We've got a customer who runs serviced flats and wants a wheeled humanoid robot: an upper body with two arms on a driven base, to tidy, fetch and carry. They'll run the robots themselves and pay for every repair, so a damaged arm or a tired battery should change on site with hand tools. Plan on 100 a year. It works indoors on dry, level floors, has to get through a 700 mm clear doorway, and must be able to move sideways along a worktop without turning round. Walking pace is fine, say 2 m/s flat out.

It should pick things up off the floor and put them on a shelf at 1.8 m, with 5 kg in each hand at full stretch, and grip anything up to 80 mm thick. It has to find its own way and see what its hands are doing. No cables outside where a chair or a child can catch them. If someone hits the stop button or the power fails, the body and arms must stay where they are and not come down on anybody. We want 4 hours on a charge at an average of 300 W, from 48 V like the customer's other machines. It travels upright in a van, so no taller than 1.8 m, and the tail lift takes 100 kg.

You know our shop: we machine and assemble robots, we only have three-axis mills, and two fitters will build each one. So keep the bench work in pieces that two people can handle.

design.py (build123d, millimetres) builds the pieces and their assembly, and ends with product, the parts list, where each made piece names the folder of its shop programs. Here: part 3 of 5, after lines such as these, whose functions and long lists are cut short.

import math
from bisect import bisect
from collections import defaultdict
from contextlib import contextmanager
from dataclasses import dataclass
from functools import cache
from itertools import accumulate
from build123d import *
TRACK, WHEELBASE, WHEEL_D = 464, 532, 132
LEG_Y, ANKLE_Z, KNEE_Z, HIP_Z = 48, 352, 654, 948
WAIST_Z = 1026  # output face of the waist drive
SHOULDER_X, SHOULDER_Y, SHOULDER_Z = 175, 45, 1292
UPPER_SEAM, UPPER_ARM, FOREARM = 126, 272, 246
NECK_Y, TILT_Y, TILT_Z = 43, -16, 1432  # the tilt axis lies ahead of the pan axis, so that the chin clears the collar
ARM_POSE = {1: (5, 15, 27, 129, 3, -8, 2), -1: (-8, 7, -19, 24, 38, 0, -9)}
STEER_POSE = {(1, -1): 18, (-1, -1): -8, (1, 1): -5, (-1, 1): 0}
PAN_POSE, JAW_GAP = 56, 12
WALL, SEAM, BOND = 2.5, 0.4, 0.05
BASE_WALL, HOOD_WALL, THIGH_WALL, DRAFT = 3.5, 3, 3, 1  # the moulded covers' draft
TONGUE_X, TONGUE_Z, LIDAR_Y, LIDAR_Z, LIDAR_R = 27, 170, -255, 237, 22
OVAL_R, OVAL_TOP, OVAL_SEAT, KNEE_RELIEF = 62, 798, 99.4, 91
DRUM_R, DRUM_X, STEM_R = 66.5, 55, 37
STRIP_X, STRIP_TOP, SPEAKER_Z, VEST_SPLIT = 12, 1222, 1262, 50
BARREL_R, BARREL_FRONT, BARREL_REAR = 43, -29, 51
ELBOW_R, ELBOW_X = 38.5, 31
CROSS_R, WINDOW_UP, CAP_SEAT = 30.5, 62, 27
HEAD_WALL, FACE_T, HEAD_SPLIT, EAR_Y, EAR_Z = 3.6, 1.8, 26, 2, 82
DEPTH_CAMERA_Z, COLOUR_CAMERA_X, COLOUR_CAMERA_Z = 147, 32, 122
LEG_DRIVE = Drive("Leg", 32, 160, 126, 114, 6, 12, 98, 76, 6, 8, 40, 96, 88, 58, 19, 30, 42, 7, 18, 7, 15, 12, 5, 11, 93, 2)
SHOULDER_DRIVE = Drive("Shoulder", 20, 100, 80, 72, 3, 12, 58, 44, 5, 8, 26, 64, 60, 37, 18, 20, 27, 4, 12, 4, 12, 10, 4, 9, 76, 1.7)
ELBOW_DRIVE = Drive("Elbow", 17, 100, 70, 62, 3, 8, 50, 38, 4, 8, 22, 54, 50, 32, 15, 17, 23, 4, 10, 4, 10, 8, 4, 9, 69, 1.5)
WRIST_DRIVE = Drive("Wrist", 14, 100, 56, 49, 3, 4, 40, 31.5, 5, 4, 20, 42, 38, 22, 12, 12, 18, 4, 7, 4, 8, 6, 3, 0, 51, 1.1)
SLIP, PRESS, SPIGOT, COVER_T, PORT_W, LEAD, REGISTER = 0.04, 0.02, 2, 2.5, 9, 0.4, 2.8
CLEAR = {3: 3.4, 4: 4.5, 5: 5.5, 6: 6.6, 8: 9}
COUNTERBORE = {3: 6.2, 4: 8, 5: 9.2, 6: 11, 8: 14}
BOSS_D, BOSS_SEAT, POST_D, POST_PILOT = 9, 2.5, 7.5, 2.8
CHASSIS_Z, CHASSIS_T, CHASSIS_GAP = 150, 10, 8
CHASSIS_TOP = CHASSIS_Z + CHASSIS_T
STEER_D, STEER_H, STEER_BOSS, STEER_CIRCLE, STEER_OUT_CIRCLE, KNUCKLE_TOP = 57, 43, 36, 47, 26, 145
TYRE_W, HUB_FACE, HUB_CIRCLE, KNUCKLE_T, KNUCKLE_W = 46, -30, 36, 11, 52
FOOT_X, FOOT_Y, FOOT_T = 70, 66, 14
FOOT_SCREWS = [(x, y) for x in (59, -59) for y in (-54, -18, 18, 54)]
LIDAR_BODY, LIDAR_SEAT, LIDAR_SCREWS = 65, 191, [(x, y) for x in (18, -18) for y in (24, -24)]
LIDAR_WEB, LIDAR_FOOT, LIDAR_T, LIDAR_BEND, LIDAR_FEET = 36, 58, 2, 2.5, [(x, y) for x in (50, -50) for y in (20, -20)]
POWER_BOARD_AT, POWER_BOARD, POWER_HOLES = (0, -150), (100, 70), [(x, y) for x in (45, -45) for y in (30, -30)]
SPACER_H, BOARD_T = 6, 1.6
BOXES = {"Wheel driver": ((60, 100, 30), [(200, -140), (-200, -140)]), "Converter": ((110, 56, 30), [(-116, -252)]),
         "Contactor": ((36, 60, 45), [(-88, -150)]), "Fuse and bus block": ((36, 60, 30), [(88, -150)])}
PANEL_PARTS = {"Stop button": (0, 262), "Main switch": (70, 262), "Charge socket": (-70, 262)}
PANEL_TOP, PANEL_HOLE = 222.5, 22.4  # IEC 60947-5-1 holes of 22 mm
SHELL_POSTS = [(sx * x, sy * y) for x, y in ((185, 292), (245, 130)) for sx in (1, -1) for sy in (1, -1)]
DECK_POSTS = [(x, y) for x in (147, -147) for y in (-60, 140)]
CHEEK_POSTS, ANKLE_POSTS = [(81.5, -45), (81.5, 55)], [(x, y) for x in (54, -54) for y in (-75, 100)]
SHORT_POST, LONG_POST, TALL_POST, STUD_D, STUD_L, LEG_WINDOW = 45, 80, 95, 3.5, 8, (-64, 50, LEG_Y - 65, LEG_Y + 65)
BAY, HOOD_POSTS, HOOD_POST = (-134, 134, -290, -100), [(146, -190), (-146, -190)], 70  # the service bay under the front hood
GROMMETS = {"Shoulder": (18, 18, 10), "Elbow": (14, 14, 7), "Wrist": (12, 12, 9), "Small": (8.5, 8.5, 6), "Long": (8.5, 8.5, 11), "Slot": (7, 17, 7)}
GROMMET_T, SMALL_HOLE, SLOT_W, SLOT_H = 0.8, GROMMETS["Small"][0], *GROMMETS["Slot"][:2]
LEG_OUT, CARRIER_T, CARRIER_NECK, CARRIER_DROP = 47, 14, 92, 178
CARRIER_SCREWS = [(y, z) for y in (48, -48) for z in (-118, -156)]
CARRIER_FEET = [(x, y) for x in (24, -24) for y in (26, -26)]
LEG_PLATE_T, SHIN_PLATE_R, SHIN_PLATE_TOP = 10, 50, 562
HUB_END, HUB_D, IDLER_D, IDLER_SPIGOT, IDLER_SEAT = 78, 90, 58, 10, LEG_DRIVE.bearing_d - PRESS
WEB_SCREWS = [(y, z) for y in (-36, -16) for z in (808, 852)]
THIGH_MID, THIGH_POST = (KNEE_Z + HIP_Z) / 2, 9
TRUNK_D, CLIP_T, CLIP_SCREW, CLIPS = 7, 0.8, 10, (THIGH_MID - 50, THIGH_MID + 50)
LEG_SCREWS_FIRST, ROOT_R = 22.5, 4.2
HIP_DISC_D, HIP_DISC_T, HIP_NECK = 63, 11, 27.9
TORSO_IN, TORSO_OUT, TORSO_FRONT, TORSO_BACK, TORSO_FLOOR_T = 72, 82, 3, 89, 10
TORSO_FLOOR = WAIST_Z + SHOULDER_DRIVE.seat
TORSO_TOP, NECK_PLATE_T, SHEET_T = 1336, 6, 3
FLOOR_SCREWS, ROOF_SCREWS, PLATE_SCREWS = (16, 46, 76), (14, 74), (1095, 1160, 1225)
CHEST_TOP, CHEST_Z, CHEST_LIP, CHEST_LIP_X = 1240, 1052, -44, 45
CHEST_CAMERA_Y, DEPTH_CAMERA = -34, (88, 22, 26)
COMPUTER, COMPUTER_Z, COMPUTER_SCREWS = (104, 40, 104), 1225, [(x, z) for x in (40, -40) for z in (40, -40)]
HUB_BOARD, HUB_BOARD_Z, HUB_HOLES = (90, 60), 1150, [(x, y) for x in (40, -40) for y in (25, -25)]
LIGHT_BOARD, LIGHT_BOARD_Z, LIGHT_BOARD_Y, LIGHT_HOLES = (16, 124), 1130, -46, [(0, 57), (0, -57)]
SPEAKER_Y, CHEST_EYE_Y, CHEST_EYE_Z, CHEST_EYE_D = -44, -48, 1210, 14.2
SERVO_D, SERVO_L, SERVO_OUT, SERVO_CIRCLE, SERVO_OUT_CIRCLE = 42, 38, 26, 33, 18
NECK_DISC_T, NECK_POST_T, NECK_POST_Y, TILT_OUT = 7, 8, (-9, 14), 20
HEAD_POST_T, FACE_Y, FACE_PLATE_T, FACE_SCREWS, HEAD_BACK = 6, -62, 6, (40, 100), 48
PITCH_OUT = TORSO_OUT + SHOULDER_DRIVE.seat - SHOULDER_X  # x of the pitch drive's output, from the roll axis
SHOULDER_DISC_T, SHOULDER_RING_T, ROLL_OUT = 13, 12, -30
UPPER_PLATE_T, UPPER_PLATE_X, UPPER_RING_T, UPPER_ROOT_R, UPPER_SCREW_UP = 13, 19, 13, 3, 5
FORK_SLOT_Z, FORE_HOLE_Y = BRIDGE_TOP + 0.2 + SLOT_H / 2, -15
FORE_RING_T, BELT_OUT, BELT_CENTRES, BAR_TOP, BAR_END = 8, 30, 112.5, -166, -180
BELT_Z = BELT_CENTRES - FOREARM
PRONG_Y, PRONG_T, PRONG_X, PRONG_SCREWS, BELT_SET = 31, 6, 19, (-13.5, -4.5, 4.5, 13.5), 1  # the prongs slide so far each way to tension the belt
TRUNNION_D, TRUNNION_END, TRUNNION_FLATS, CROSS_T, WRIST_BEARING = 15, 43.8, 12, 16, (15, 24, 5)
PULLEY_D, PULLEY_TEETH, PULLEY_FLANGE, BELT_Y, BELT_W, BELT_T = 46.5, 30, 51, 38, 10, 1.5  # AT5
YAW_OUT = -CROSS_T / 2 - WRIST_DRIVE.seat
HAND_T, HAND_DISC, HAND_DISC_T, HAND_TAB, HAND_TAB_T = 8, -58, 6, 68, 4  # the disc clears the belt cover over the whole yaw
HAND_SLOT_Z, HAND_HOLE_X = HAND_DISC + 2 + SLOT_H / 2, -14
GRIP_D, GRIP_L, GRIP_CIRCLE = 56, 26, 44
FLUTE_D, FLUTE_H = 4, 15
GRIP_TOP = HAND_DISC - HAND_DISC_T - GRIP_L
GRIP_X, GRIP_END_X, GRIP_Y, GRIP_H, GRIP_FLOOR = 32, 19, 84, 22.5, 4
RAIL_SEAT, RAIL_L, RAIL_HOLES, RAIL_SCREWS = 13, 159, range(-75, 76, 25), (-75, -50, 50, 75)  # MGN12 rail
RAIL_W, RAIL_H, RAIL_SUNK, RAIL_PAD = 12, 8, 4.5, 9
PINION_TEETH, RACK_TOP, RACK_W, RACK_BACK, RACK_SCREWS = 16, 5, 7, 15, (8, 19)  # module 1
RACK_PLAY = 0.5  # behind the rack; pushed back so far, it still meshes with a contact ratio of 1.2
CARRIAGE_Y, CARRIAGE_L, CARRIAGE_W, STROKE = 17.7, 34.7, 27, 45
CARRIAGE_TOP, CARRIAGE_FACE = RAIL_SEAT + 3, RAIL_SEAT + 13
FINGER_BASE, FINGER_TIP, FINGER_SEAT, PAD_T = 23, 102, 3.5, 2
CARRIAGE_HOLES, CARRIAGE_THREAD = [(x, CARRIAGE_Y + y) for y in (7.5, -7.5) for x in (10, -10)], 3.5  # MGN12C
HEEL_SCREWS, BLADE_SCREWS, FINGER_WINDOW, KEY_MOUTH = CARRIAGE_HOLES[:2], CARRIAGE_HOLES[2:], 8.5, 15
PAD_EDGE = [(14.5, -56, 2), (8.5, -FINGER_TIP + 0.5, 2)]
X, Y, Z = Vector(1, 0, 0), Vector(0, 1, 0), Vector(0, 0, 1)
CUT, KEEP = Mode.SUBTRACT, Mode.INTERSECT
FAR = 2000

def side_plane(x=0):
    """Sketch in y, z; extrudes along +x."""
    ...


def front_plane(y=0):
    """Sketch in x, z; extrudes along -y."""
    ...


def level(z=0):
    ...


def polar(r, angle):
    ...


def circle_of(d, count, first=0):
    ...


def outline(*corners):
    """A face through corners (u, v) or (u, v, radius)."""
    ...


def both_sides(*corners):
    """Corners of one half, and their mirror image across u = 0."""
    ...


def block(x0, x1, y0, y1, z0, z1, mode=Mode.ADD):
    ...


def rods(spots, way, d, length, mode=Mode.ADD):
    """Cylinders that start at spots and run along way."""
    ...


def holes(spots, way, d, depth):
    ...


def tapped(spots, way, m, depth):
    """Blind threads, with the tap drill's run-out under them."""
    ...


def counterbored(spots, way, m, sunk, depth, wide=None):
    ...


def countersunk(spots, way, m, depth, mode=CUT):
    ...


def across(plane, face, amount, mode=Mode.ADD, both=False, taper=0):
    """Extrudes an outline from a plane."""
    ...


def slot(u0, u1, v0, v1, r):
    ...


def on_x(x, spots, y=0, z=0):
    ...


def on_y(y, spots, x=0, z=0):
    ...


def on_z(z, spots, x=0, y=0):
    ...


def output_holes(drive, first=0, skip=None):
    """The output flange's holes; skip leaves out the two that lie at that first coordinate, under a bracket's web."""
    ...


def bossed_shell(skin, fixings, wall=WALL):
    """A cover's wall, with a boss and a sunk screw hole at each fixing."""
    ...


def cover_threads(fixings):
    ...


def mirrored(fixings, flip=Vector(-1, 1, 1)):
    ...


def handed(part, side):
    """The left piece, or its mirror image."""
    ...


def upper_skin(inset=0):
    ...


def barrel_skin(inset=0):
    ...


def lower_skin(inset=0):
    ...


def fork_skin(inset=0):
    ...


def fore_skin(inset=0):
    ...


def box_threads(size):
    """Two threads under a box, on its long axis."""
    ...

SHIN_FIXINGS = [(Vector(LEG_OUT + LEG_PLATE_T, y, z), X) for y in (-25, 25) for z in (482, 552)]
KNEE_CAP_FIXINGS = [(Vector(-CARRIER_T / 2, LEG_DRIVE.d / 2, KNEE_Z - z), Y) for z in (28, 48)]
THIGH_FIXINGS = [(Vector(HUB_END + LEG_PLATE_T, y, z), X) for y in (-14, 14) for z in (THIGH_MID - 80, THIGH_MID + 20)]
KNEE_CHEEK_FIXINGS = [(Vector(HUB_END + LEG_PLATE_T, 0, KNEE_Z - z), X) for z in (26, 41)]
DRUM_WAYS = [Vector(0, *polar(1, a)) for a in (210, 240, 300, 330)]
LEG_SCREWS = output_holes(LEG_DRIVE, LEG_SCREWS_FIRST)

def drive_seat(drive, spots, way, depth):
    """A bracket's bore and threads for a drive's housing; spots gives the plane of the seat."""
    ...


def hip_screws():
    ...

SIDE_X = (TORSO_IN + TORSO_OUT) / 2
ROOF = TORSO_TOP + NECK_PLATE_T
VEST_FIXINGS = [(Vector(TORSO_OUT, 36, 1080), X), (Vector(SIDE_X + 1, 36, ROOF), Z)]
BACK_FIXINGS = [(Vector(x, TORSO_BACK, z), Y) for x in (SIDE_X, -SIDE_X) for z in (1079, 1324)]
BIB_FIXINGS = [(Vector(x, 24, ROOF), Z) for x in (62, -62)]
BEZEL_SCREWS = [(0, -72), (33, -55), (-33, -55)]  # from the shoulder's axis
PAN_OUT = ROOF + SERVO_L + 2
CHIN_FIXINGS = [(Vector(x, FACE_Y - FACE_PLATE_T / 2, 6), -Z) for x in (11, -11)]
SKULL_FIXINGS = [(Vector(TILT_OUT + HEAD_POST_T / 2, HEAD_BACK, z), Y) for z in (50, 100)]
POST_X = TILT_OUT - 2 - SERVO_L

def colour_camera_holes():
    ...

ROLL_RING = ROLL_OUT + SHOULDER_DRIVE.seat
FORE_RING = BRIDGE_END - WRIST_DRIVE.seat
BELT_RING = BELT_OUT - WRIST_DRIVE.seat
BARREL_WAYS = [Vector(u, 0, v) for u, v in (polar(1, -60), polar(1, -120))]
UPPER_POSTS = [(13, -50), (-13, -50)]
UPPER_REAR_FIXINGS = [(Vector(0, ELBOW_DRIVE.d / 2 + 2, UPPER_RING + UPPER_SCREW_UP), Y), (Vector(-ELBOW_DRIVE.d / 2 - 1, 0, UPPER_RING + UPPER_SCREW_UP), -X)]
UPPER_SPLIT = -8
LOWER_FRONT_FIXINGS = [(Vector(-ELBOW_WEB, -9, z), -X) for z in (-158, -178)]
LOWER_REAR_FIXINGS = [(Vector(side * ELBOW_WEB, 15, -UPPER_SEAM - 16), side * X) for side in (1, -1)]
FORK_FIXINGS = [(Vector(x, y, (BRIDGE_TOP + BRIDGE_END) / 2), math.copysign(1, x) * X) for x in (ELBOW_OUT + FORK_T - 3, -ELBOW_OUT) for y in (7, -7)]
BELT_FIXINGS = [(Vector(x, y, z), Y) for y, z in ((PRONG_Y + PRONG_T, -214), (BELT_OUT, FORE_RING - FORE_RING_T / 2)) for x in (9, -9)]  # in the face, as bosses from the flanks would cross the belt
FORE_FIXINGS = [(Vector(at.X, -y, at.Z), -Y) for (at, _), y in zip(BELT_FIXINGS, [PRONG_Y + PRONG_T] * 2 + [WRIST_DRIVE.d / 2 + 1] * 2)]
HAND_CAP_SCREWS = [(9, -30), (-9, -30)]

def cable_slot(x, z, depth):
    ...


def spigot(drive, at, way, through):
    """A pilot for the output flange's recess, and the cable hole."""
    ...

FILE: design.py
@cache
def make_forearm_frame():
    """Ring round the forearm drive, ring round the belt drive, and the bar for the prongs."""
    s, r, under = WRIST_DRIVE, WRIST_DRIVE.d / 2, FORE_RING - FORE_RING_T
    with BuildPart() as frame:
        across(front_plane(BELT_RING), outline(*both_sides((r + 1, under + 1), (r + 1, -148, 20), (PRONG_X, BAR_TOP + 2, 6), (PRONG_X, BAR_END))), FORE_RING_T)
        block(-r - 1, r + 1, -11, 11, BELT_Z + r + 0.5, under + 1)
        block(-PRONG_X, PRONG_X, -PRONG_Y, PRONG_Y, BAR_END, BAR_TOP)
        across(level(under), outline(*both_sides((r + 1, -r - 1, 17.9), (r + 1, BELT_OUT, 17))), FORE_RING_T)
        cover_threads(BELT_FIXINGS[2:] + FORE_FIXINGS[2:])
        drive_seat(s, lambda spots: on_z(FORE_RING, spots), -Z, FORE_RING_T)
        holes([(0, 0, FORE_RING)], -Z, s.body, s.length - s.seat + 1)
        drive_seat(s, lambda spots: on_y(BELT_RING, spots, 0, BELT_Z), -Y, FORE_RING_T)
        holes([(0, FORE_HOLE_Y, BAR_END)], Z, SMALL_HOLE, BAR_TOP - BAR_END)  # cable way
        for way in (1, -1):
            tapped([(x, way * PRONG_Y, (BAR_TOP + BAR_END) / 2) for x in PRONG_SCREWS], -way * Y, 4, 8.5)
    return frame.part


@cache
def make_wrist_prong():
    """Inner face on z = 0, the wrist's axis at the origin, the forearm along +y."""
    _, outside, width = WRIST_BEARING
    with BuildPart() as prong:
        across(level(), outline(*both_sides((PRONG_X, -PRONG_X, PRONG_X), (PRONG_X, FOREARM + BAR_TOP, 3))), PRONG_T)
        holes([(0, 0, 0)], Z, outside - PRESS, width + 0.1)
        holes([(0, 0, 0)], Z, outside - 2, PRONG_T)
        with BuildSketch() as slots:
            with Locations([(x, FOREARM + (BAR_TOP + BAR_END) / 2) for x in PRONG_SCREWS]):
                SlotCenterToCenter(2 * BELT_SET, CLEAR[4], rotation=90)
        extrude(slots.sketch, PRONG_T, mode=CUT)
        holes([(at.X, FOREARM + at.Z, 0) for at, _ in BELT_FIXINGS[:2]], Z, 3, PRONG_T)
    return prong.part


@cache
def make_wrist_cross(stock=0):
    """Ring round the yaw drive, with the pitch axis's two trunnions; stock is left on them for grinding."""
    s, half, shoulder = WRIST_DRIVE, CROSS_T / 2, PRONG_Y - 0.5
    with BuildPart() as cross:
        with BuildSketch(side_plane(-half)) as web:
            Circle(s.d / 2)
            Rectangle(2 * shoulder, CROSS_T + 2)
            fillet([v for v in web.vertices() if 20 < abs(v.X) < s.d / 2 and abs(v.Y) > 5], 2.5)
        extrude(amount=CROSS_T)
        for way, end in ((1, TRUNNION_END), (-1, PRONG_Y + PRONG_T - 0.5)):
            rods([(0, way * shoulder, 0)], way * Y, CROSS_T, PRONG_Y - shoulder)
            rods([(0, way * shoulder, 0)], way * Y, TRUNNION_D + PRESS / 2 + 2 * stock, end - shoulder)
        for way in (1, -1):
            block(-half, half, BELT_Y, TRUNNION_END, way * TRUNNION_FLATS / 2, way * half, CUT)
        drive_seat(s, lambda spots: on_x(-half, spots), X, CROSS_T)
        tapped([(0, TRUNNION_END, 0)], -Y, 4, 9.5)
    return cross.part


def pulley_blank():
    with BuildPart() as pulley:
        with BuildSketch():
            Circle(PULLEY_D / 2)
            with PolarLocations(PULLEY_D / 2, PULLEY_TEETH):
                Rectangle(2.4, 2.7, mode=CUT)
        extrude(amount=BELT_W)
    return pulley.part


@cache
def make_drive_pulley():
    hub = BELT_Y - BELT_OUT
    with BuildPart() as pulley:
        add(pulley_blank())
        rods([(0, 0, 0)], -Z, 42, hub)
        rods([(0, 0, -1), (0, 0, BELT_W)], Z, PULLEY_FLANGE, 1)
        spigot(WRIST_DRIVE, (0, 0, -hub), -Z, hub + BELT_W + 1)
        counterbored(on_z(BELT_W + 1, output_holes(WRIST_DRIVE)), -Z, 5, BELT_W + hub - 7, BELT_W + hub + 1)
    return pulley.part


@cache
def make_wrist_pulley():
    with BuildPart() as pulley:
        add(pulley_blank())
        with BuildSketch():
            Circle(TRUNNION_D / 2 + SLIP)
            Rectangle(20, TRUNNION_FLATS + 0.14, mode=KEEP)
        extrude(amount=TRUNNION_END - BELT_Y + 0.2, mode=CUT)
        countersunk([(0, 0, BELT_W)], -Z, 4, BELT_W)
    return pulley.part


@cache
def make_wrist_belt():
    with BuildPart() as belt:
        with BuildSketch():
            SlotCenterToCenter(BELT_CENTRES, PULLEY_D + 2 * BELT_T, rotation=90)
            SlotCenterToCenter(BELT_CENTRES, PULLEY_D, rotation=90, mode=CUT)
        extrude(amount=BELT_W)
    return belt.part


@cache
def make_hand_bracket():
    """Plate on the yaw drive, disc for the gripper's actuator, and the tab for two cameras."""
    outer, under, r = YAW_OUT - HAND_T, HAND_DISC - HAND_DISC_T, GRIP_D / 2 + 1
    with BuildPart() as bracket:
        across(side_plane(outer), outline(*both_sides((22, 22, 22), (22, -20, 40), (16, -48, 20), (16, under))), HAND_T)
        with BuildSketch(level(under)) as disc:
            Circle(r)
            add(slot(outer, 0, -16, 16, 0))
            fillet([v for v in disc.vertices() if -r < v.X < -10], 6)
        extrude(amount=HAND_DISC_T)
        with BuildSketch(level(under)) as tab:
            Circle(r)
            add(outline(*both_sides((14, 0), (14, HAND_TAB, 5))))
            fillet([v for v in tab.vertices() if 10 < v.Y < r], 4)
        extrude(amount=HAND_TAB_T)
        across(front_plane(), outline((outer, under), (outer + 6, under), (outer, under + 6)), 20, CUT, True)
        spigot(WRIST_DRIVE, (YAW_OUT, 0, 0), X, HAND_T)
        counterbored(on_x(outer, output_holes(WRIST_DRIVE)), X, 5, 5, HAND_T)
        counterbored(on_z(HAND_DISC, circle_of(GRIP_CIRCLE, 4, 45)), -Z, 3, 3, HAND_DISC_T)
        holes([(x, y, under) for x in (8, -8) for y in (44, 60)], Z, CLEAR[3], HAND_TAB_T)
        holes([(HAND_HOLE_X, 0, under)], Z, SMALL_HOLE, HAND_DISC_T)
        cable_slot(outer, HAND_SLOT_Z, HAND_T)
        holes(on_x(outer, HAND_CAP_SCREWS), X, 3, HAND_T)
    return bracket.part


@cache
def make_hand_cap():
    """Covers the screws and the cable on the hand bracket's back."""
    back = YAW_OUT - HAND_T
    with BuildPart() as cap:
        across(side_plane(back), outline(*both_sides((22, 22, 22), (22, -20, 40), (15, HAND_DISC, 9))), -8)
        fillet(cap.faces().sort_by(Axis.X)[0].edges(), 5)
        across(side_plane(back), slot(-4, 4, HAND_DISC + 4, 8, 3.9), -6, CUT)
        holes(on_x(back, HAND_CAP_SCREWS), -X, CLEAR[3], BOSS_SEAT)
        holes(on_x(back - BOSS_SEAT, HAND_CAP_SCREWS), -X, COUNTERBORE[3], 8)
    return cap.part


@cache
def make_barrel_cover(side):
    if side < 0:
        return handed(make_barrel_cover(1), side)
    at = Y * (ROLL_RING + SHOULDER_RING_T / 2)
    with BuildPart() as cover:
        add(barrel_skin())
        add(barrel_skin(WALL), mode=CUT)
        across(side_plane(-20), slot(-60, ROLL_RING + SHOULDER_RING_T + 11, -26.5, 26.5, 4), -40, CUT)
        for way in BARREL_WAYS:
            rods([at + way * SHOULDER_DRIVE.d / 2], way, 8, 1.5)
            countersunk([at + way * (BARREL_R - 0.3)], -way, 3, 4)
            holes([at + way * (BARREL_R - 0.3)], way, 6.8, 2)
    return cover.part


@cache
def upper_shell():
    with BuildPart() as shell:
        rods(on_y(ROLL_OUT - UPPER_PLATE_T, UPPER_POSTS), -Y, BOSS_D, 30)
        add(upper_skin(1), mode=KEEP)
        add(bossed_shell(upper_skin, UPPER_REAR_FIXINGS))
        holes(on_y(ROLL_OUT - UPPER_PLATE_T, UPPER_POSTS), -Y, 2.3, 8)
        holes(on_y(0, UPPER_POSTS), Y, 7, 60)
        holes([(0, BARREL_FRONT - 1, 0)], Y, 2 * BARREL_R + 2, 100)
        across(front_plane(BARREL_FRONT - 1), outline((-60, 0), (-60, -52), (-20, -44), (0, 0)), -100, CUT)
    return shell.part


@cache
def make_upper_arm_cover(way, side):
    """Front (way = -1) or rear."""
    if side < 0:
        return handed(make_upper_arm_cover(way, 1), side)
    with BuildPart() as cover:
        add(upper_shell())
        block(-FAR, FAR, UPPER_SPLIT + way * SEAM / 2, way * FAR, -FAR, FAR, KEEP)
    return cover.part


@cache
def lower_shell():
    with BuildPart() as shell:
        add(bossed_shell(lower_skin, LOWER_FRONT_FIXINGS + LOWER_REAR_FIXINGS))
        cheek = outline((-60, -60), (-60, 80), (-24, 62, 20), (8, 45, 30), (60, 42), (60, -60))
        for side in (1, -1):
            across(Plane.YZ.offset(side * ELBOW_X).shift_origin((side * ELBOW_X, 0, -UPPER_ARM)), cheek, 30 * side, CUT)
        with BuildSketch(Plane((0, -30, -UPPER_ARM - 14), x_dir=X, z_dir=-Y)):
            with GridLocations(3, 0, 15, 1):
                SlotOverall(8, 1.4, rotation=70)
        extrude(amount=12, mode=CUT)
    return shell.part


@cache
def make_elbow_cover(way, side):
    if side < 0:
        return handed(make_elbow_cover(way, 1), side)
    with BuildPart() as cover:
        add(lower_shell())
        block(-FAR, FAR, 2 + way * SEAM / 2, way * FAR, -FAR, FAR, KEEP)
    return cover.part


@cache
def fork_shell():
    with BuildPart() as shell:
        add(bossed_shell(fork_skin, FORK_FIXINGS))
        for y, floor in ((0, -59.5), (FAR, -42)):
            across(front_plane(y), slot(-ELBOW_X - 1, ELBOW_X + 1, floor, 100, 9), FAR, CUT)
    return shell.part


@cache
def make_fork_cover(way):
    """Outer (way = 1) or inner cheek."""
    with BuildPart() as cover:
        add(fork_shell())
        block(way * SEAM / 2, way * FAR, -FAR, FAR, -FAR, FAR, KEEP)
    return cover.part


@cache
def make_right_fork_cover(way):
    return handed(make_fork_cover(way), -1)


@cache
def fore_shell():
    with BuildPart() as shell:
        add(bossed_shell(fore_skin, FORE_FIXINGS + BELT_FIXINGS))
        across(side_plane(), slot(-CROSS_R - 1, CROSS_R + 1, -FAR, WINDOW_UP - FOREARM, 10), FAR, CUT, True)
    return shell.part


def belt_side(gap):
    return outline((4 + gap, 0), (4 + gap, -76, 20), (CROSS_R + 2.5 + gap, -112, 30), (CROSS_R + 2.5 + gap, -190), (gap, -200), (gap, -FAR), (FAR, -FAR), (FAR, 0))


@cache
def make_forearm_cover():
    with BuildPart() as cover:
        add(fore_shell())
        across(side_plane(), belt_side(-SEAM), FAR, CUT, True)
    return cover.part


@cache
def make_belt_cover():
    with BuildPart() as cover:
        add(fore_shell())
        across(side_plane(), belt_side(0), FAR, KEEP, True)
    return cover.part


@cache
def make_cross_cover():
    spots = WRIST_DRIVE.mount_holes
    with BuildPart() as cover:
        rods([(YAW_OUT + 1, 0, 0)], X, 2 * CROSS_R, CAP_SEAT + 4 - YAW_OUT - 1)
        fillet(cover.faces().sort_by(Axis.X)[-1].edges(), 2.5)
        holes([(YAW_OUT, 0, 0)], X, WRIST_DRIVE.d + 0.8, CAP_SEAT - 1 - YAW_OUT)
        rods(on_x(CROSS_T / 2, spots), X, 6.4, CAP_SEAT - CROSS_T / 2)
        across(front_plane(), slot(-60, CROSS_T / 2 + 0.5, -12, 12, 1), FAR, CUT, True)
        holes(on_x(0, spots), X, CLEAR[3], FAR)
        holes(on_x(CAP_SEAT, spots), X, 5.9, FAR)
        holes([(YAW_OUT + WRIST_DRIVE.socket, 0, -50)], Z, 7, 100)  # cable way
    return cover.part


# ================================================================ gripper (origin on the actuator's face)
def lozenge(inset, r=14):
    return outline(*both_sides((GRIP_END_X - inset, inset - GRIP_Y, r - inset), (GRIP_X + 2 - inset, 0, 150), (GRIP_END_X - inset, GRIP_Y - inset, r - inset)))

def grip_ribs():
    """Flutes along both flanks and round the ends."""
    slope = (GRIP_X + 2 - GRIP_END_X) / GRIP_Y
    quarter = [(GRIP_X + 2.9 - slope * y, y) for y in range(19, 74, 6)] + [(18.8, 78.8), (14.4, 82.7), (8.9, 84.7), (3, 84.9)]
    return [(sx * x, sy * y) for x, y in quarter for sx in (1, -1) for sy in (1, -1)]


@cache
def make_gripper_housing():
    half, end, r = RAIL_PAD / 2, GRIP_Y - WALL, 2.1
    with BuildPart() as housing:
        across(level(), lozenge(0), -GRIP_H)
        across(level(-GRIP_FLOOR), lozenge(WALL), -GRIP_H, CUT)
        across(level(0.2 - CARRIAGE_TOP), lozenge(WALL, 11), -GRIP_H, CUT)  # room for the carriages' corners
        for way in (1, -1):
            pad = both_sides((way * half, way * 11), (way * half, way * end, r), (way * (half + r + 0.1), way * end), (way * (half + r + 0.1), way * (end + 0.1)))
            across(level(-GRIP_FLOOR), outline(*pad), GRIP_FLOOR - GRIP_H)
            block(-RAIL_W / 2, RAIL_W / 2, 0, way * (CARRIAGE_Y + CARRIAGE_L / 2 + STROKE), -RAIL_SEAT, -GRIP_H, CUT)  # what is left stops the carriage
            # backs the rack where it meshes
            across(level(-GRIP_FLOOR), slot(*sorted((way * (RACK_BACK + RACK_PLAY), way * (RACK_BACK + 6))), *sorted((-way * 9, way * 2)), 1), GRIP_FLOOR - RACK_TOP - RACK_W)
        holes(on_z(0, grip_ribs()), -Z, FLUTE_D, FLUTE_H)
        holes([(0, 0, 0)], -Z, 10, GRIP_FLOOR)
        countersunk(on_z(-GRIP_FLOOR, circle_of(GRIP_CIRCLE, 4, 45)), Z, 3, GRIP_FLOOR)
        tapped([(0, y, -RAIL_SEAT) for y in RAIL_SCREWS], Z, 3, 7)
    return housing.part


@cache
def make_grip_rail():
    with BuildPart() as rail:
        block(-RAIL_W / 2, RAIL_W / 2, -RAIL_L / 2, RAIL_L / 2, -RAIL_SEAT - RAIL_H, -RAIL_SEAT)
        counterbored([(0, y, -RAIL_SEAT - RAIL_H) for y in RAIL_HOLES], Z, 3, RAIL_SUNK, RAIL_H)
    return rail.part


@cache
def make_grip_carriage():
    with BuildPart() as carriage:
        block(-CARRIAGE_W / 2, CARRIAGE_W / 2, CARRIAGE_Y - CARRIAGE_L / 2, CARRIAGE_Y + CARRIAGE_L / 2, -CARRIAGE_FACE, -CARRIAGE_TOP)
        block(-RAIL_W / 2 - 0.03, RAIL_W / 2 + 0.03, 0, 40, -RAIL_SEAT - RAIL_H - 0.03, 0, CUT)
        holes(on_z(-CARRIAGE_FACE, CARRIAGE_HOLES), Z, 3, CARRIAGE_THREAD)
    return carriage.part


@cache
def make_grip_pinion():
    base, root, tip = PINION_TEETH / 2 * math.cos(math.radians(20)), PINION_TEETH / 2 - 1.25, PINION_TEETH / 2 + 1
    involute = lambda r: math.degrees(math.tan(a := math.acos(min(base / r, 1))) - a)
    half = lambda r: 87 / PINION_TEETH + involute(PINION_TEETH / 2) - involute(r)
    flank = [root, base, PINION_TEETH / 2, tip - 0.5, tip]
    with BuildPart() as pinion:
        teeth = [polar(r, 360 * k / PINION_TEETH + way * half(r)) for k in range(PINION_TEETH) for way, rs in ((-1, flank), (1, flank[::-1])) for r in rs]
        across(level(-RACK_TOP), outline(*teeth), -RACK_W)
        with BuildSketch():
            Circle(3 + SLIP / 2)
            add(slot(-4, 2.5 + SLIP / 2, -4, 4, 0), mode=KEEP)
        extrude(amount=-20, mode=CUT)
    return pinion.part


@cache
def make_grip_rack():
    """Its teeth mesh with the pinion's when the jaws stand as drawn."""
    pitch, line, lean = math.pi, PINION_TEETH / 2, math.tan(math.radians(20))
    gaps = [k * pitch - JAW_GAP / 2 for k in range(-14, 8)]
    flanks = [(line + depth, y + way * (pitch / 4 + 0.03 - depth * lean)) for y in gaps for way, depth in ((-1, -1), (-1, 1.25), (1, 1.25), (1, -1))]
    with BuildPart() as rack:
        across(level(-RACK_TOP), outline((line - 1, gaps[0] - 2), *flanks, (line - 1, 24), (RACK_BACK, 24), (RACK_BACK, gaps[0] - 2)), -RACK_W)
        holes([(RACK_BACK, y, -RACK_TOP - RACK_W / 2) for y in RACK_SCREWS], -X, 3, RACK_BACK - line + 1)
    return rack.part


@cache
def make_finger():
    """Drawn shut, on the +y side."""
    seat = -CARRIAGE_FACE - FINGER_SEAT
    with BuildPart() as finger:
        for z, half, back in ((-FINGER_BASE - 4, 26, 37), (-FINGER_BASE - 16, 21, 24), (-FINGER_TIP + 7, 11, 12), (-FINGER_TIP, 10, 9)):
            with BuildSketch(level(z)):
                add(slot(-half, half, PAD_T, back, 1.5))
        loft(ruled=True)
        across(level(-FINGER_BASE - 4), slot(-26, 26, PAD_T, 37, 1.5), 4)
        block(RACK_BACK, RACK_BACK + 3, 3, 24, -FINGER_BASE, -RACK_TOP + 0.5)
        for z, half, floor in ((-FINGER_BASE - 10, 14, 17), (-FINGER_TIP + 14, 6, 9)):
            with BuildSketch(level(z)):
                add(slot(-half, half, floor, 40, 1.5))
        loft(mode=CUT)
        block(-CARRIAGE_W / 2 - 0.3, CARRIAGE_W / 2 + 0.3, 0, 40, -CARRIAGE_FACE, -FINGER_BASE, CUT)  # takes the carriage
        holes(on_z(-CARRIAGE_FACE, CARRIAGE_HOLES), -Z, CLEAR[3], 80)
        holes(on_z(seat, HEEL_SCREWS), -Z, COUNTERBORE[3], 80)
        half = COUNTERBORE[3] / 2
        for x, y in BLADE_SCREWS:  # these go in through windows in the gripping side, and the key comes down the blade
            across(level(seat), outline((x - half, 0), (x + half, 0), (x + half, y + half, half), (x - half, y + half, half)), -FINGER_WINDOW, CUT)
        for side in (1, -1):  # the key's holes end square, where they would run out in a feather edge
            x, y = (c - CLEAR[3] / 2 - 0.1 for c in BLADE_SCREWS[0])
            across(level(-FINGER_TIP), outline((side * x, y, CLEAR[3] / 2), (side * 20, y), (side * 20, 20), (side * x, 20)), KEY_MOUTH, CUT)
        countersunk([(RACK_BACK + 3, y, -RACK_TOP - RACK_W / 2) for y in RACK_SCREWS], -X, 3, 3)
    return finger.part


@cache
def make_finger_pad():
    with BuildPart() as pad:
        across(level(), outline(*both_sides(*PAD_EDGE)), PAD_T)
    return pad.part


# ================================================================ putting it together
places, bodies = defaultdict(list), defaultdict(list)
joins, joints, couples, stops, drives, tools, wheels, motor_leads, order = [], [], [], [], [], [], [], [], [[]]
SCREW_NAMES = {"ISO4762": "Cap screw M", "ISO7380": "Button screw M", "ISO10642": "Countersunk screw M", "TAPPING": "Tapping screw "}
CAP, BUTTON, SUNK, TAPPING = SCREW_NAMES
screw_kinds = {}
LEG, HEAD = Pos(Y=LEG_Y), Pos(0, NECK_Y, TILT_Z) * Rot(Z=PAN_POSE)
WORLD = Location()


def arm_frames(side):
    """Shoulder, upper arm, lower upper arm, elbow fork, forearm, wrist cross and hand, in the pose."""
    pitch, roll, twist, elbow, turn, wrist, yaw = ARM_POSE[side]
    shoulder = Pos(side * SHOULDER_X, SHOULDER_Y, SHOULDER_Z) * Rot(-pitch, 0, 0)
    upper = shoulder * Rot(0, -side * roll, 0)
    lower = upper * Rot(0, 0, -side * twist)
    fork = lower * Pos(Z=-UPPER_ARM) * Rot(-elbow, 0, 0)
    fore = fork * Rot(0, 0, 180 * (side < 0) - side * turn)
    cross = fore * Pos(Z=-FOREARM) * Rot(0, wrist, 0)
    return shoulder, upper, lower, fork, fore, cross, cross * Rot(-yaw, 0, 0)


def point(frame, at=(0, 0, 0)):
    return [round(c, 3) for c in (frame * Pos(at)).position]


def toward(frame, way):
    return [round(c, 6) for c in (frame * Pos(way)).position - frame.position]


def facing(frame, at, z, x=None):
    """A frame at a point, with its z along a way."""
    return frame * Plane(Vector(at), x_dir=x, z_dir=z).location


def copy(piece, place, body):
    places[piece].append(place)
    bodies[body].append(name := f"{piece}-{len(places[piece])}")
    return name


def step(copies, frame, way, travel):
    order[-1].append({"put": copies, "from": toward(frame, way), "travel": travel} if order[-1] else {"put": copies})
    return copies


def put(piece, place, body, frame=WORLD, way=Z, travel=100):
    return step([copy(piece, place, body)], frame, way, travel)[0]


@contextmanager
def group(name, frame, way, travel):
    """What is put in here is built on the bench, and then goes in as one."""
    order.append([])
    yield
    steps = order.pop()
    order[-1].append({"group": name, "steps": steps})
    first = all("group" in s for s in order[-1])
    order[-1].append({"put": ["@" + name]} if first else {"put": ["@" + name], "from": toward(frame, way), "travel": travel})


def detour(frame, *moves):
    """Gives the last step a way in of several moves, from its place outward."""
    order[-1][-1] = {"put": order[-1][-1]["put"], "path": [toward(frame, move) for move in moves]}


def screws(standard, m, length, frame, spots, way, body):
    """Screws whose heads bear at spots, and which come from way."""
    screw_kinds[piece := f"{SCREW_NAMES[standard]}{m}x{length}{', thread lock' * (standard == CAP)}"] = standard, m, length
    step([copy(piece, facing(frame, spot, way), body) for spot in spots], frame, way, length + 2)


def lined(piece, place, body, frame, way, travel, *grommets):
    """A bracket takes its grommets on the bench; each is (kind, mouth, way in), in the bracket's own axes."""
    with group(f"{body}: {piece.lower()}", frame, way, travel):
        bracket = put(piece, place, body)
        for kind, mouth, into in grommets:
            at = facing(place, mouth, into, Y if kind == "Slot" else None)
            joins.append([put(kind + " grommet", at, body, at, -Z, GROMMETS[kind][2] + 2), bracket, "glue"])


def cover_screws(frame, fixings, body):
    for way in dict.fromkeys(tuple(way) for _, way in fixings):
        screws(BUTTON, 3, 8, frame, [at + out * BOSS_SEAT for at, out in fixings if tuple(out) == way], Vector(way), body)


def cover(piece, frame, body, way, travel, fixings=()):
    name = put(piece, frame, body, frame, way, travel)
    cover_screws(frame, fixings, body)
    return name


def hinge(name, on, moves, frame, axis, span=None, pose=0):
    joints.append({"name": name, "type": "hinge", "on": on, "moves": moves, "at": point(frame), "axis": toward(frame, axis),
                   **({"range": [end - pose for end in span]} if span else {})})


def drive(joint, by, rated, peak, speed, brake=False):
    drives.append({"joint": joint, "by": by, "rated": rated, "peak": peak, "speed": speed, "brake": brake})


def bearing(piece, place, inner_body, outer_body, frame, way, travel):
    return step([copy(piece + " inner ring", place, inner_body), copy(piece + " outer ring", place, outer_body)], frame, way, travel)


# lasting and peak N m (the gear's limits for mean and repeated torque, which the motor reaches), motor watts,
# brake N m, grams of gear and motor, length of the mounting screws
RATINGS = {LEG_DRIVE: (280, 484, 500, 4.5, 2100, 520, 50), SHOULDER_DRIVE: (64, 107, 280, 1, 620, 230, 40),
           ELBOW_DRIVE: (40, 70, 210, 0.5, 400, 130, 35), WRIST_DRIVE: (13, 28, 70, 0, 200, 60, 30)}
BELT_PEAK = 15  # N m: the wrist pitch's motor could give 28; its driver limits it to the 630 N that the belt bears
GRIP_PEAK = 1.9  # N m: the gripper's actuator could give 4; its driver limits it to a grip of 100 N


def rear_cover(joint, s, at, holder, driven):
    """The leg's takes its idler bearing first, on an anvil. Gives that bearing's outer ring."""
    if s is not LEG_DRIVE:
        put(s.name + " rear cover", at, holder, at, -Z, 30)
        return None
    with group(joint + " rear cover", at, -Z, 30):
        lid = put(s.name + " rear cover", at, holder)
        inner, outer = bearing("Idler bearing", facing(at, -Z * (s.length + 2), -Z), holder, driven, at, -Z, 30)
    joins.append([inner, lid, "press"])
    return outer


def joint_drive(joint, s, at, out_at, holder, driven, speed, motor_turns=None):
    """Builds a drive, slides it into its bracket at frame at, and screws it down. out_at is where its output stands."""
    rotor, n = joint + " rotor", s.name
    with group(joint + " drive", at, Z, s.length + 15):
        housing = put(n + " motor housing", at, holder)
        rear = bearing(n + " rotor bearing", at * Pos(Z=-s.floor - s.bearing_w), rotor, holder, at, Z, 40)
        stator = put(n + " stator", at, holder, at, Z, 40)
        shaft = put(n + " rotor shaft", at, rotor, at, Z, s.length)
        magnets = put(n + " magnet rotor", at, rotor, at, Z, s.length)
        front = bearing(n + " rotor bearing", at * Pos(Z=-s.shield_end), rotor, holder, at, Z, 40)
        shield = put(n + " front shield", at, holder, at, Z, 40)
        _, _, flange, flexspline, cam = step([copy(n + " crossed roller outer ring", at, holder), copy(n + " circular spline", at, holder), copy(n + " output flange", out_at, driven),
                                              copy(n + " flexspline", out_at, driven), copy(n + " wave generator", at, rotor)], at, Z, 40)
        tube = put(n + " cable tube", out_at, driven, at, -Z, s.length)
        if s.brake:
            _, disc = step([copy(n + " brake", at, holder), copy(n + " brake disc", at, rotor)], at, -Z, 30)
            joins.append([disc, shaft, "glue"])
        joins.append([put(n + " motor encoder ring", at, rotor, at, -Z, 20), shaft, "glue"])
        joins.append([put(n + " output encoder ring", out_at, driven, at, -Z, 20), tube, "glue"])
        put(n + " servo board", at, holder, at, -Z, 20)
        idler = rear_cover(joint, s, at, holder, driven)
        screws(SUNK, 3, s.length - s.floor, at, on_z(-s.length, s.cover_holes), -Z, holder)
    screws(CAP, s.screw, RATINGS[s][6], at, on_z(-s.proud, s.mount_holes), Z, holder)
    joins.extend([[stator, housing, "glue"], [magnets, shaft, "glue"], [rear[0], shaft, "press"], [front[0], shaft, "press"], [rear[1], housing, "glue"],
                  [front[1], shield, "glue"], [cam, shaft, "press"], [tube, flange, "glue"]])  # the outer rings with retaining compound
    hinge(rotor, holder, rotor, at, Z)
    couples.append({"follows": rotor, "drive": motor_turns or joint, "ratio": -s.ratio, "between": [cam, flexspline], "unit": True})
    drive(joint, [stator, magnets], *RATINGS[s][:2], speed, bool(s.brake))
    motor_leads.extend(cable(s.wire, (holder, at, (x, y, 1 - s.floor), (x, y, -s.board))) for x, y in s.phase_holes)
    return idler


def actuator(piece, at, out_at, holder, driven, way, travel):
    return step([copy(piece + " case", at, holder), copy(piece + " output", out_at, driven)], at, way, travel)


def build_wheels():
    for (sx, sy), angle in STEER_POSE.items():
        name = f"{'front' if sy < 0 else 'rear'} {'left' if sx > 0 else 'right'}"
        corner, knuckle, wheel = Pos(sx * TRACK / 2, sy * WHEELBASE / 2), name + " knuckle", name + " wheel"
        steered = corner * Rot(Z=angle + 180 * (sx < 0))
        axle = steered * Pos(Z=WHEEL_D / 2)
        by = actuator("Steering actuator", facing(corner, Z * CHASSIS_TOP, -Z, X), facing(steered, Z * CHASSIS_TOP, -Z, X), "base", knuckle, -Z, 30)
        screws(CAP, 4, 16, corner, on_z(CHASSIS_Z, circle_of(STEER_CIRCLE, 4, 45)), -Z, "base")
        put("Steering knuckle", steered, knuckle, WORLD, -Z, 30)
        screws(CAP, 5, 14, steered, on_z(KNUCKLE_TOP - 5, circle_of(STEER_OUT_CIRCLE, 4, 45)), -Z, knuckle)
        stator, rotor, tyre = step([copy("Hub motor stator", axle, knuckle), copy("Hub motor rotor", axle, wheel), copy("Tyre", axle, wheel)], axle, X, 80)
        screws(CAP, 5, 16, axle, on_x(HUB_FACE - KNUCKLE_T + 5, circle_of(HUB_CIRCLE, 4, 45)), -X, knuckle)
        detour(axle, -25 * X, -100 * Z)
        hinge(name + " steering", "base", knuckle, corner * Pos(Z=CHASSIS_Z), Z, (-90, 90), angle)
        hinge(wheel, knuckle, wheel, axle, sx * X)
        drive(name + " steering", by, 9, 27, 180)
        drive(wheel, [stator, rotor], 5, 15, 1920, True)
        wheels.append([wheel, tyre])


def on_standoffs(piece, frame, spots, kind, travel, fit_out=None):
    """A cover takes its standoffs on the bench; screws from under the chassis hold them."""
    with group(piece.lower(), WORLD, Z, travel):
        name = put(piece, frame, "base")
        if fit_out:
            fit_out(name)
        step([copy(kind + " standoff", frame * Pos(x, y, CHASSIS_TOP), "base") for x, y in spots], WORLD, -Z, STUD_L + 2)
    screws(CAP, 4, 16, frame, on_z(CHASSIS_Z, spots), -Z, "base")


def fit_out_shell(shell):
    for piece, (x, y) in PANEL_PARTS.items():
        put(piece, Pos(x, y, PANEL_TOP), "base", travel=45)
        put("Panel nut", Pos(x, y, PANEL_TOP - BASE_WALL), "base", way=-Z, travel=40)
    for turn in (WORLD, Rot(Z=180)):
        joins.append([put("Side panel", turn, "base", turn, (X + Z).normalized(), 180), shell, "glue"])
        for side, hand in ((1, "Left"), (-1, "Right")):
            joins.append([put(hand + " arch trim", turn, "base", turn, Vector(side, -1, 0).normalized(), 120), shell, "glue"])


def fit_out_hood(hood):
    joins.append([put("Hood tongue", WORLD, "base"), hood, "glue"])
    for x, _ in HOOD_POSTS:
        joins.append([put("Hood foot", Pos(X=x), "base", way=-Z, travel=160), hood, "glue"])


def on_spacers(piece, frame, spots, length, body):
    step([copy("Board spacer", frame * Pos(x, y), body) for x, y in spots], frame, Z, 10)
    put(piece, frame * Pos(Z=SPACER_H), body, frame, Z, 20)
    screws(CAP, 3, length, frame, on_z(SPACER_H + BOARD_T, spots), Z, body)


def build_base():
    put("Chassis plate", WORLD, "base")
    build_wheels()
    foot = LEG * Pos(Z=CHASSIS_TOP)
    with group("pedestal", WORLD, Z, 30):
        put("Pedestal foot", foot, "base")
        put("Leg drive carrier", LEG * Pos(Z=ANKLE_Z), "base")
        screws(CAP, 8, 20, foot, on_z(8, CARRIER_FEET), -Z, "base")
    screws(CAP, 8, 25, foot, on_z(FOOT_T, FOOT_SCREWS), Z, "base")
    for piece, (size, spots) in BOXES.items():
        for x, y in spots:
            put(piece, Pos(x, y, CHASSIS_TOP), "base")
            screws(CAP, 4, 16, WORLD, on_z(CHASSIS_Z, box_threads(size), x, y), -Z, "base")
    on_spacers("Power board", Pos(*POWER_BOARD_AT, CHASSIS_TOP), POWER_HOLES, 14, "base")
    lidar = Pos(Y=LIDAR_Y)
    with group("lidar", WORLD, Z, 30):
        put("Lidar bracket", lidar, "base")
        put("Lidar", lidar * Pos(Z=LIDAR_SEAT), "base")
        screws(BUTTON, 3, 8, lidar, on_z(LIDAR_SEAT - LIDAR_T, LIDAR_SCREWS), -Z, "base")
    screws(BUTTON, 3, 8, lidar, on_z(CHASSIS_TOP + LIDAR_T, LIDAR_FEET), Z, "base")

    on_standoffs("Base shell", WORLD, SHELL_POSTS, "Short", 400, fit_out_shell)
    on_standoffs("Front hood", WORLD, HOOD_POSTS, "Hood", 180, fit_out_hood)
    on_standoffs("Deck", WORLD, DECK_POSTS, "Long", 300)
    on_standoffs("Ankle hood", LEG, ANKLE_POSTS, "Tall", 280)


def leg_drive(joint, z, on, moves, holder, driven, span, way, speed):
    """way: 1 if the joint's angle leans the upper link forward."""
    at = facing(LEG, (LEG_OUT, 0, z), X, Z)
    idler = joint_drive(joint, LEG_DRIVE, at, at * Rot(Z=LEG_SCREWS_FIRST), holder, driven, speed)
    hinge(joint, on, moves, LEG * Pos(Z=z), way * X, span)
    couples[-1]["ratio"] *= way * (1 if holder == on else -1)
    return idler


def build_shin():
    idler = leg_drive("ankle", ANKLE_Z, "base", "shin", "base", "shin", (0, 80), 1, 45)
    left, right = (facing(LEG, (side * LEG_OUT, 0, ANKLE_Z), side * X, side * Y) for side in (1, -1))
    bolts = on_z(LEG_PLATE_T, CARRIER_SCREWS, 0, KNEE_Z - ANKLE_Z)
    put("Shin drive plate", left, "shin", left, Z, 40)
    screws(CAP, 6, 20, left, on_z(LEG_PLATE_T - 4, LEG_SCREWS), Z, "shin")
    put("Leg drive carrier", LEG * Pos(Z=KNEE_Z), "shin", way=-X, travel=120)
    screws(CAP, 8, 25, left, bolts, Z, "shin")
    joins.append([idler, put("Shin idler plate", right, "shin", right, Z, 40), "press"])
    screws(CAP, 8, 25, right, bolts, Z, "shin")
    for side, hand in ((1, "Left"), (-1, "Right")):
        on_standoffs(hand + " ankle cheek", LEG, [(side * x, y) for x, y in CHEEK_POSTS], "Long", 300)
    idler = leg_drive("knee", KNEE_Z, "shin", "thigh", "shin", "thigh", (0, 145), -1, 60)
    for way, piece in ((-1, "Shin front cover"), (1, "Shin rear cover")):
        cover(piece, LEG, "shin", way * Y, 260, [f for f in SHIN_FIXINGS + mirrored(SHIN_FIXINGS) if f[0].Y * way > 0])
    cover("Knee cap", LEG, "shin", Z, 140, KNEE_CAP_FIXINGS)
    return idler


HIP_RANGE = (-5, 78)  # the thigh's square heel stops the hem at -8, and its front the chest at 81


def build_thigh(knee_idler):
    left, right = (facing(LEG, (side * HUB_END, 0, THIGH_MID), side * X, side * Y) for side in (1, -1))
    hubs = lambda side: [facing(LEG, (side * LEG_OUT, 0, z), side * X, Y) for z in (KNEE_Z, HIP_Z)]
    bolts = lambda side, z, spots: on_x(side * (HUB_END + LEG_PLATE_T - 4), spots, 0, z)
    put("Leg drive hub", hubs(1)[0], "thigh", way=X, travel=60)
    put("Left thigh plate", left, "thigh", way=X, travel=40)
    screws(CAP, 6, 50, LEG, bolts(1, KNEE_Z, LEG_SCREWS), X, "thigh")
    put("Thigh web", LEG, "thigh", way=-Y)
    screws(CAP, 6, 16, LEG, on_x(HUB_END + LEG_PLATE_T - 6, WEB_SCREWS), X, "thigh")
    put("Leg drive hub", hubs(1)[1], "thigh", way=-X, travel=40)
    with group("hip and waist", WORLD, -X, 200):
        put("Torso floor", Pos(Z=TORSO_FLOOR), "torso")
        for x in (TORSO_IN, -TORSO_OUT):
            put("Torso side", facing(WORLD, X * x, X, Y), "torso")
        screws(CAP, 5, 20, WORLD, [(x, y, TORSO_FLOOR) for x in (SIDE_X, -SIDE_X) for y in FLOOR_SCREWS], -Z, "torso")
        at = facing(LEG, Z * WAIST_Z, -Z, Y)
        joint_drive("waist", SHOULDER_DRIVE, at, at * Rot(Z=22.5), "torso", "hip", 90)
        hinge("waist", "hip", "torso", LEG * Pos(Z=WAIST_Z), Z, (-90, 90))
        hip = LEG * Pos(Z=HIP_Z)
        lined("Hip carrier", hip, "hip", WORLD, -Z, 30, ("Shoulder", Z * (WAIST_Z - HIP_Z + SPIGOT), -Z))
        screws(CAP, 5, 16, LEG, on_z(WAIST_Z - HIP_DISC_T + 5, hip_screws()), -Z, "hip")
        hip_idler = leg_drive("hip", HIP_Z, "thigh", "hip", "hip", "thigh", HIP_RANGE, 1, 60)
        for way, piece in ((-1, "Hip drum front cover"), (1, "Hip drum rear cover")):
            cover(piece, hip, "hip", way * Y, 140)
        for way in DRUM_WAYS:
            screws(SUNK, 3, 8, hip, [way * (DRUM_R - 0.3) - X * CARRIER_T / 2], way, "hip")
    screws(CAP, 6, 50, LEG, bolts(1, HIP_Z, LEG_SCREWS), X, "thigh")
    with group("right thigh plate", WORLD, -X, 80):
        put("Right thigh plate", right, "thigh")
        for place, idler in zip(hubs(-1), (knee_idler, hip_idler)):
            joins.append([idler, put("Leg idler hub", place, "thigh", way=X, travel=20), "press"])
            screws(CAP, 6, 16, place, on_z(HUB_END + LEG_PLATE_T - 4 - LEG_OUT, LEG_SCREWS[::2]), Z, "thigh")
    screws(CAP, 6, 16, LEG, on_x(6 - HUB_END - LEG_PLATE_T, WEB_SCREWS), -X, "thigh")
    step([copy("Cable clip", left * Pos(0, z - THIGH_MID, LEG_PLATE_T), "thigh") for z in CLIPS], left, Z, 12)
    screws(BUTTON, 3, 8, left, [(CLIP_SCREW, z - THIGH_MID, LEG_PLATE_T + CLIP_T) for z in CLIPS], Z, "thigh")
    turns = LEG, LEG * Rot(Z=180)
    for turn in turns:
        step([copy("Thigh standoff", facing(turn, at + X * THIGH_POST, -X, Z), "thigh") for at, _ in THIGH_FIXINGS], turn, X, 10)
    front, _ = [cover(piece, LEG, "thigh", way * Y, 220) for way, piece in ((-1, "Thigh front cover"), (1, "Thigh rear cover"))]
    for turn in turns:
        screws(SUNK, 3, 8, turn, [(OVAL_SEAT, at.Y, at.Z) for at, _ in THIGH_FIXINGS], X, "thigh")
        cover("Knee cheek", turn, "thigh", X, 80, KNEE_CHEEK_FIXINGS)
        joins.append([put("Thigh insert", facing(turn, X * OVAL_SEAT, X, Y), "thigh", turn, X, 20), front, "glue"])  # on tape that peels off, and over both covers


def build_torso():
    back = facing(WORLD, Y * TORSO_BACK, Y, -X)
    with group("computer", WORLD, Y, 40):
        put("Back plate", back, "torso")
        put("Computer", Pos(0, TORSO_BACK + SHEET_T, COMPUTER_Z), "torso", way=Y)
        screws(CAP, 4, 10, back, on_z(0, COMPUTER_SCREWS, 0, COMPUTER_Z), -Z, "torso")
    screws(CAP, 4, 10, back, [(x, z, SHEET_T) for x in (SIDE_X, -SIDE_X) for z in PLATE_SCREWS], Z, "torso")
    with group("chest plate", WORLD, -Y, 60):
        put("Chest plate", WORLD, "torso")
        put("Depth camera", facing(WORLD, (0, CHEST_CAMERA_Y, CHEST_Z), -Z, X), "torso", way=-Z)
        screws(BUTTON, 3, 8, WORLD, on_z(CHEST_Z + SHEET_T, [(22.5, 0), (-22.5, 0)], 0, CHEST_CAMERA_Y), Z, "torso")
        on_spacers("Hub board", facing(WORLD, (0, TORSO_FRONT - SHEET_T, HUB_BOARD_Z), -Y, X), HUB_HOLES, 12, "torso")
    screws(CAP, 4, 10, WORLD, [(x, TORSO_FRONT - SHEET_T, z) for x in (SIDE_X, -SIDE_X) for z in PLATE_SCREWS[::2]], -Y, "torso")
    with group("neck plate", WORLD, Z, 40):
        put("Neck plate", Pos(Z=TORSO_TOP), "torso")
        at = Pos(0, NECK_Y, ROOF + SERVO_L)
        drive("neck pan", actuator("Neck actuator", at, at * Rot(Z=PAN_POSE), "torso", "neck", Z, 20), 3, 7, 120)
        screws(CAP, 3, 12, WORLD, on_z(TORSO_TOP, circle_of(SERVO_CIRCLE, 4, 45), 0, NECK_Y), -Z, "torso")
    screws(SUNK, 4, 12, WORLD, [(x, y, ROOF) for x in (SIDE_X, -SIDE_X) for y in ROOF_SCREWS], Z, "torso")
    for side, hand in ((1, "left"), (-1, "right")):
        face = (side * (SHOULDER_X + PITCH_OUT), SHOULDER_Y, SHOULDER_Z)
        out_at = facing(arm_frames(side)[0], side * PITCH_OUT * X, side * X, Y)
        joint_drive(hand + " shoulder pitch", SHOULDER_DRIVE, facing(WORLD, face, side * X, Y), out_at, "torso", hand + " shoulder", 180)
        couples[-1]["ratio"] *= -side
        turn = Pos(Y=SHOULDER_Y) * Rot(Z=180 * (side < 0)) * Pos(Y=-SHOULDER_Y)
        cover("Shoulder bezel", turn, "torso", X, 60, [(at, X) for at in on_x(TORSO_OUT, BEZEL_SCREWS, SHOULDER_Y, SHOULDER_Z)])
    with group("bib", WORLD, Z, 340):
        bib = put("Bib", WORLD, "torso")
        joins.append([put("Speaker", facing(WORLD, (0, SPEAKER_Y, SPEAKER_Z), -Y), "torso", way=Y, travel=30), bib, "glue"])
        joins.append([put("Chest camera", facing(WORLD, (0, CHEST_EYE_Y + 8, CHEST_EYE_Z), -Y, X), "torso", way=Y, travel=30), bib, "glue"])
        board = facing(WORLD, (0, LIGHT_BOARD_Y + BOARD_T, LIGHT_BOARD_Z), -Y, X)
        put("Light board", board, "torso", way=Y, travel=20)
        screws(TAPPING, 2.9, 9.5, board, on_z(0, LIGHT_HOLES), -Z, "torso")
    cover_screws(WORLD, BIB_FIXINGS, "torso")
    joins.append([put("Light lens", WORLD, "torso", way=-Y, travel=40), bib, "glue"])
    cover("Left vest panel", WORLD, "torso", -Y, 140, VEST_FIXINGS)
    cover("Right vest panel", WORLD, "torso", -Y, 140, mirrored(VEST_FIXINGS))
    cover("Back cover", WORLD, "torso", Y, 120, BACK_FIXINGS)
    return bib


def build_head(bib):
    put("Neck bracket", HEAD, "neck", travel=30)
    screws(CAP, 3, 14, HEAD, on_z(PAN_OUT - TILT_Z + NECK_DISC_T, circle_of(SERVO_OUT_CIRCLE, 4, 45)), Z, "neck")
    tilt = HEAD * Pos(Y=TILT_Y)
    at = facing(tilt, X * (TILT_OUT - 2), X, Y)
    drive("neck tilt", actuator("Neck actuator", at, at, "neck", "head", Z, 50), 3, 7, 120)
    screws(CAP, 3, 14, tilt, on_x(POST_X - NECK_POST_T, circle_of(SERVO_CIRCLE, 4, 45)), -X, "neck")
    joins.append([put("Neck sleeve", Pos(Y=NECK_Y), "torso", travel=80), bib, "glue"])
    hinge("neck pan", "torso", "neck", HEAD, Z, (-80, 80), PAN_POSE)
    hinge("neck tilt", "neck", "head", tilt, X, (-20, 40))
    put("Head post", facing(HEAD, X * TILT_OUT, X, Y), "head", HEAD, X, 30)
    screws(CAP, 3, 12, tilt, on_x(TILT_OUT + HEAD_POST_T, circle_of(SERVO_OUT_CIRCLE, 4, 45)), X, "head")
    face = facing(HEAD, Y * FACE_Y, -Y, X)
    with group("face plate", face, Z, 30):
        put("Face plate", face, "head")
        put("Depth camera", face * Pos(0, DEPTH_CAMERA_Z, FACE_PLATE_T), "head", face, Z, 20)
        step([copy("Head camera", face * Pos(side * COLOUR_CAMERA_X, COLOUR_CAMERA_Z, FACE_PLATE_T), "head") for side in (1, -1)], face, Z, 40)
        screws(CAP, 3, 12, face, on_z(0, colour_camera_holes() + [(x, DEPTH_CAMERA_Z) for x in (22.5, -22.5)]), -Z, "head")
    screws(CAP, 3, 12, face, [(TILT_OUT + HEAD_POST_T / 2, z, FACE_PLATE_T) for z in FACE_SCREWS], Z, "head")
    shell = cover("Head front shell", HEAD, "head", -Y, 140, CHIN_FIXINGS)
    detour(HEAD, -36 * Z, -100 * Y)
    cover("Head rear shell", HEAD, "head", Y, 100, SKULL_FIXINGS)
    for piece in ("Visor surround", "Visor"):
        joins.append([cover(piece, HEAD, "head", -Y, 100), shell, "glue"])
    for side in (1, -1):
        joins.append([put("Ear", facing(HEAD, (side * 76, EAR_Y, EAR_Z), side * X), "head", HEAD, side * X, 20), shell, "glue"])


def build_gripper(hand, frame):
    palm, at = hand + " hand", frame * Pos(Z=GRIP_TOP)
    put("Gripper housing", at, palm)
    motor = facing(at, (0, 0, 0), -Z, X)
    by = actuator("Gripper actuator", motor, motor, palm, hand + " pinion", -Z, 30)
    screws(SUNK, 3, 10, at, on_z(-GRIP_FLOOR, circle_of(GRIP_CIRCLE, 4, 45)), -Z, palm)
    pinion = put("Gripper pinion", at, hand + " pinion", at, -Z, 30)
    joins.append([pinion, by[1], "glue"])  # slid on with retaining compound; the flat carries the torque
    per_degree = math.pi * PINION_TEETH / 360
    hinge(hand + " grip", palm, hand + " pinion", at, Z, (0, round(STROKE / per_degree, 1)), round(JAW_GAP / 2 / per_degree, 1))
    drive(hand + " grip", by, 1.6, GRIP_PEAK, 720)
    jaws = {f"{hand} {name} finger": at * Rot(Z=turn) * Pos(Y=JAW_GAP / 2) for name, turn in (("rear", 0), ("front", 180))}
    with group(hand + " fingers", at, -Z, 40):
        _, *carriages = step([copy("Gripper rail", at, palm), *[copy("Gripper carriage", jaw, body) for body, jaw in jaws.items()]], at, Z, 10)
        for (body, jaw), carriage in zip(jaws.items(), carriages):
            with group(body, at, -Z, 10):
                finger = put("Finger", jaw, body)
                joins.append([put("Finger pad", facing(jaw, Y * PAD_T, -Y, X), body, jaw, -Y, 10), finger, "glue"])
                rack = put("Gripper rack", jaw, body, at, Z, 20)
                screws(SUNK, 3, 8, jaw, [(RACK_BACK + 3, y, -RACK_TOP - RACK_W / 2) for y in RACK_SCREWS], X, body)
            detour(jaw, (FINGER_BASE - CARRIAGE_FACE - 0.5) * Z, 60 * X)
            screws(BUTTON, 3, 6, jaw, on_z(-CARRIAGE_FACE - FINGER_SEAT, HEEL_SCREWS), -Z, body)
            screws(BUTTON, 3, 6, jaw, on_z(-CARRIAGE_FACE - FINGER_SEAT, BLADE_SCREWS), -Z, body)
            detour(jaw, -6.5 * Z, -16 * Y, 60 * X)
            joints.append({"name": body, "type": "slide", "on": palm, "moves": body, "at": point(jaw, (0, CARRIAGE_Y, -RAIL_SEAT)), "axis": toward(jaw, Y), "range": [-JAW_GAP / 2, STROKE - JAW_GAP / 2]})
            couples.append({"follows": body, "drive": hand + " grip", "ratio": round(per_degree, 5), "between": [rack, pinion]})
            stops.append({"joint": body, "at": STROKE - JAW_GAP / 2, "between": [carriage, f"Gripper housing-{len(places['Gripper housing'])}"]})
    screws(CAP, 3, 8, at, [(0, y, RAIL_SUNK - RAIL_SEAT - RAIL_H) for y in RAIL_SCREWS], -Z, palm)
    lined("Hand bracket", frame, palm, frame, Z, 20, ("Wrist", X * (YAW_OUT + SPIGOT), -X), ("Slot", (YAW_OUT - HAND_T, 0, HAND_SLOT_Z), X),
          ("Small", (HAND_HOLE_X, 0, HAND_DISC - HAND_DISC_T), Z))
    screws(CAP, 3, 10, frame, on_z(HAND_DISC - 3, circle_of(GRIP_CIRCLE, 4, 45)), Z, palm)
    tools.append({"on": f"Gripper housing-{len(places['Gripper housing'])}", "at": point(at, (0, 0, 22 - FINGER_TIP)), "payload_kg": 5})
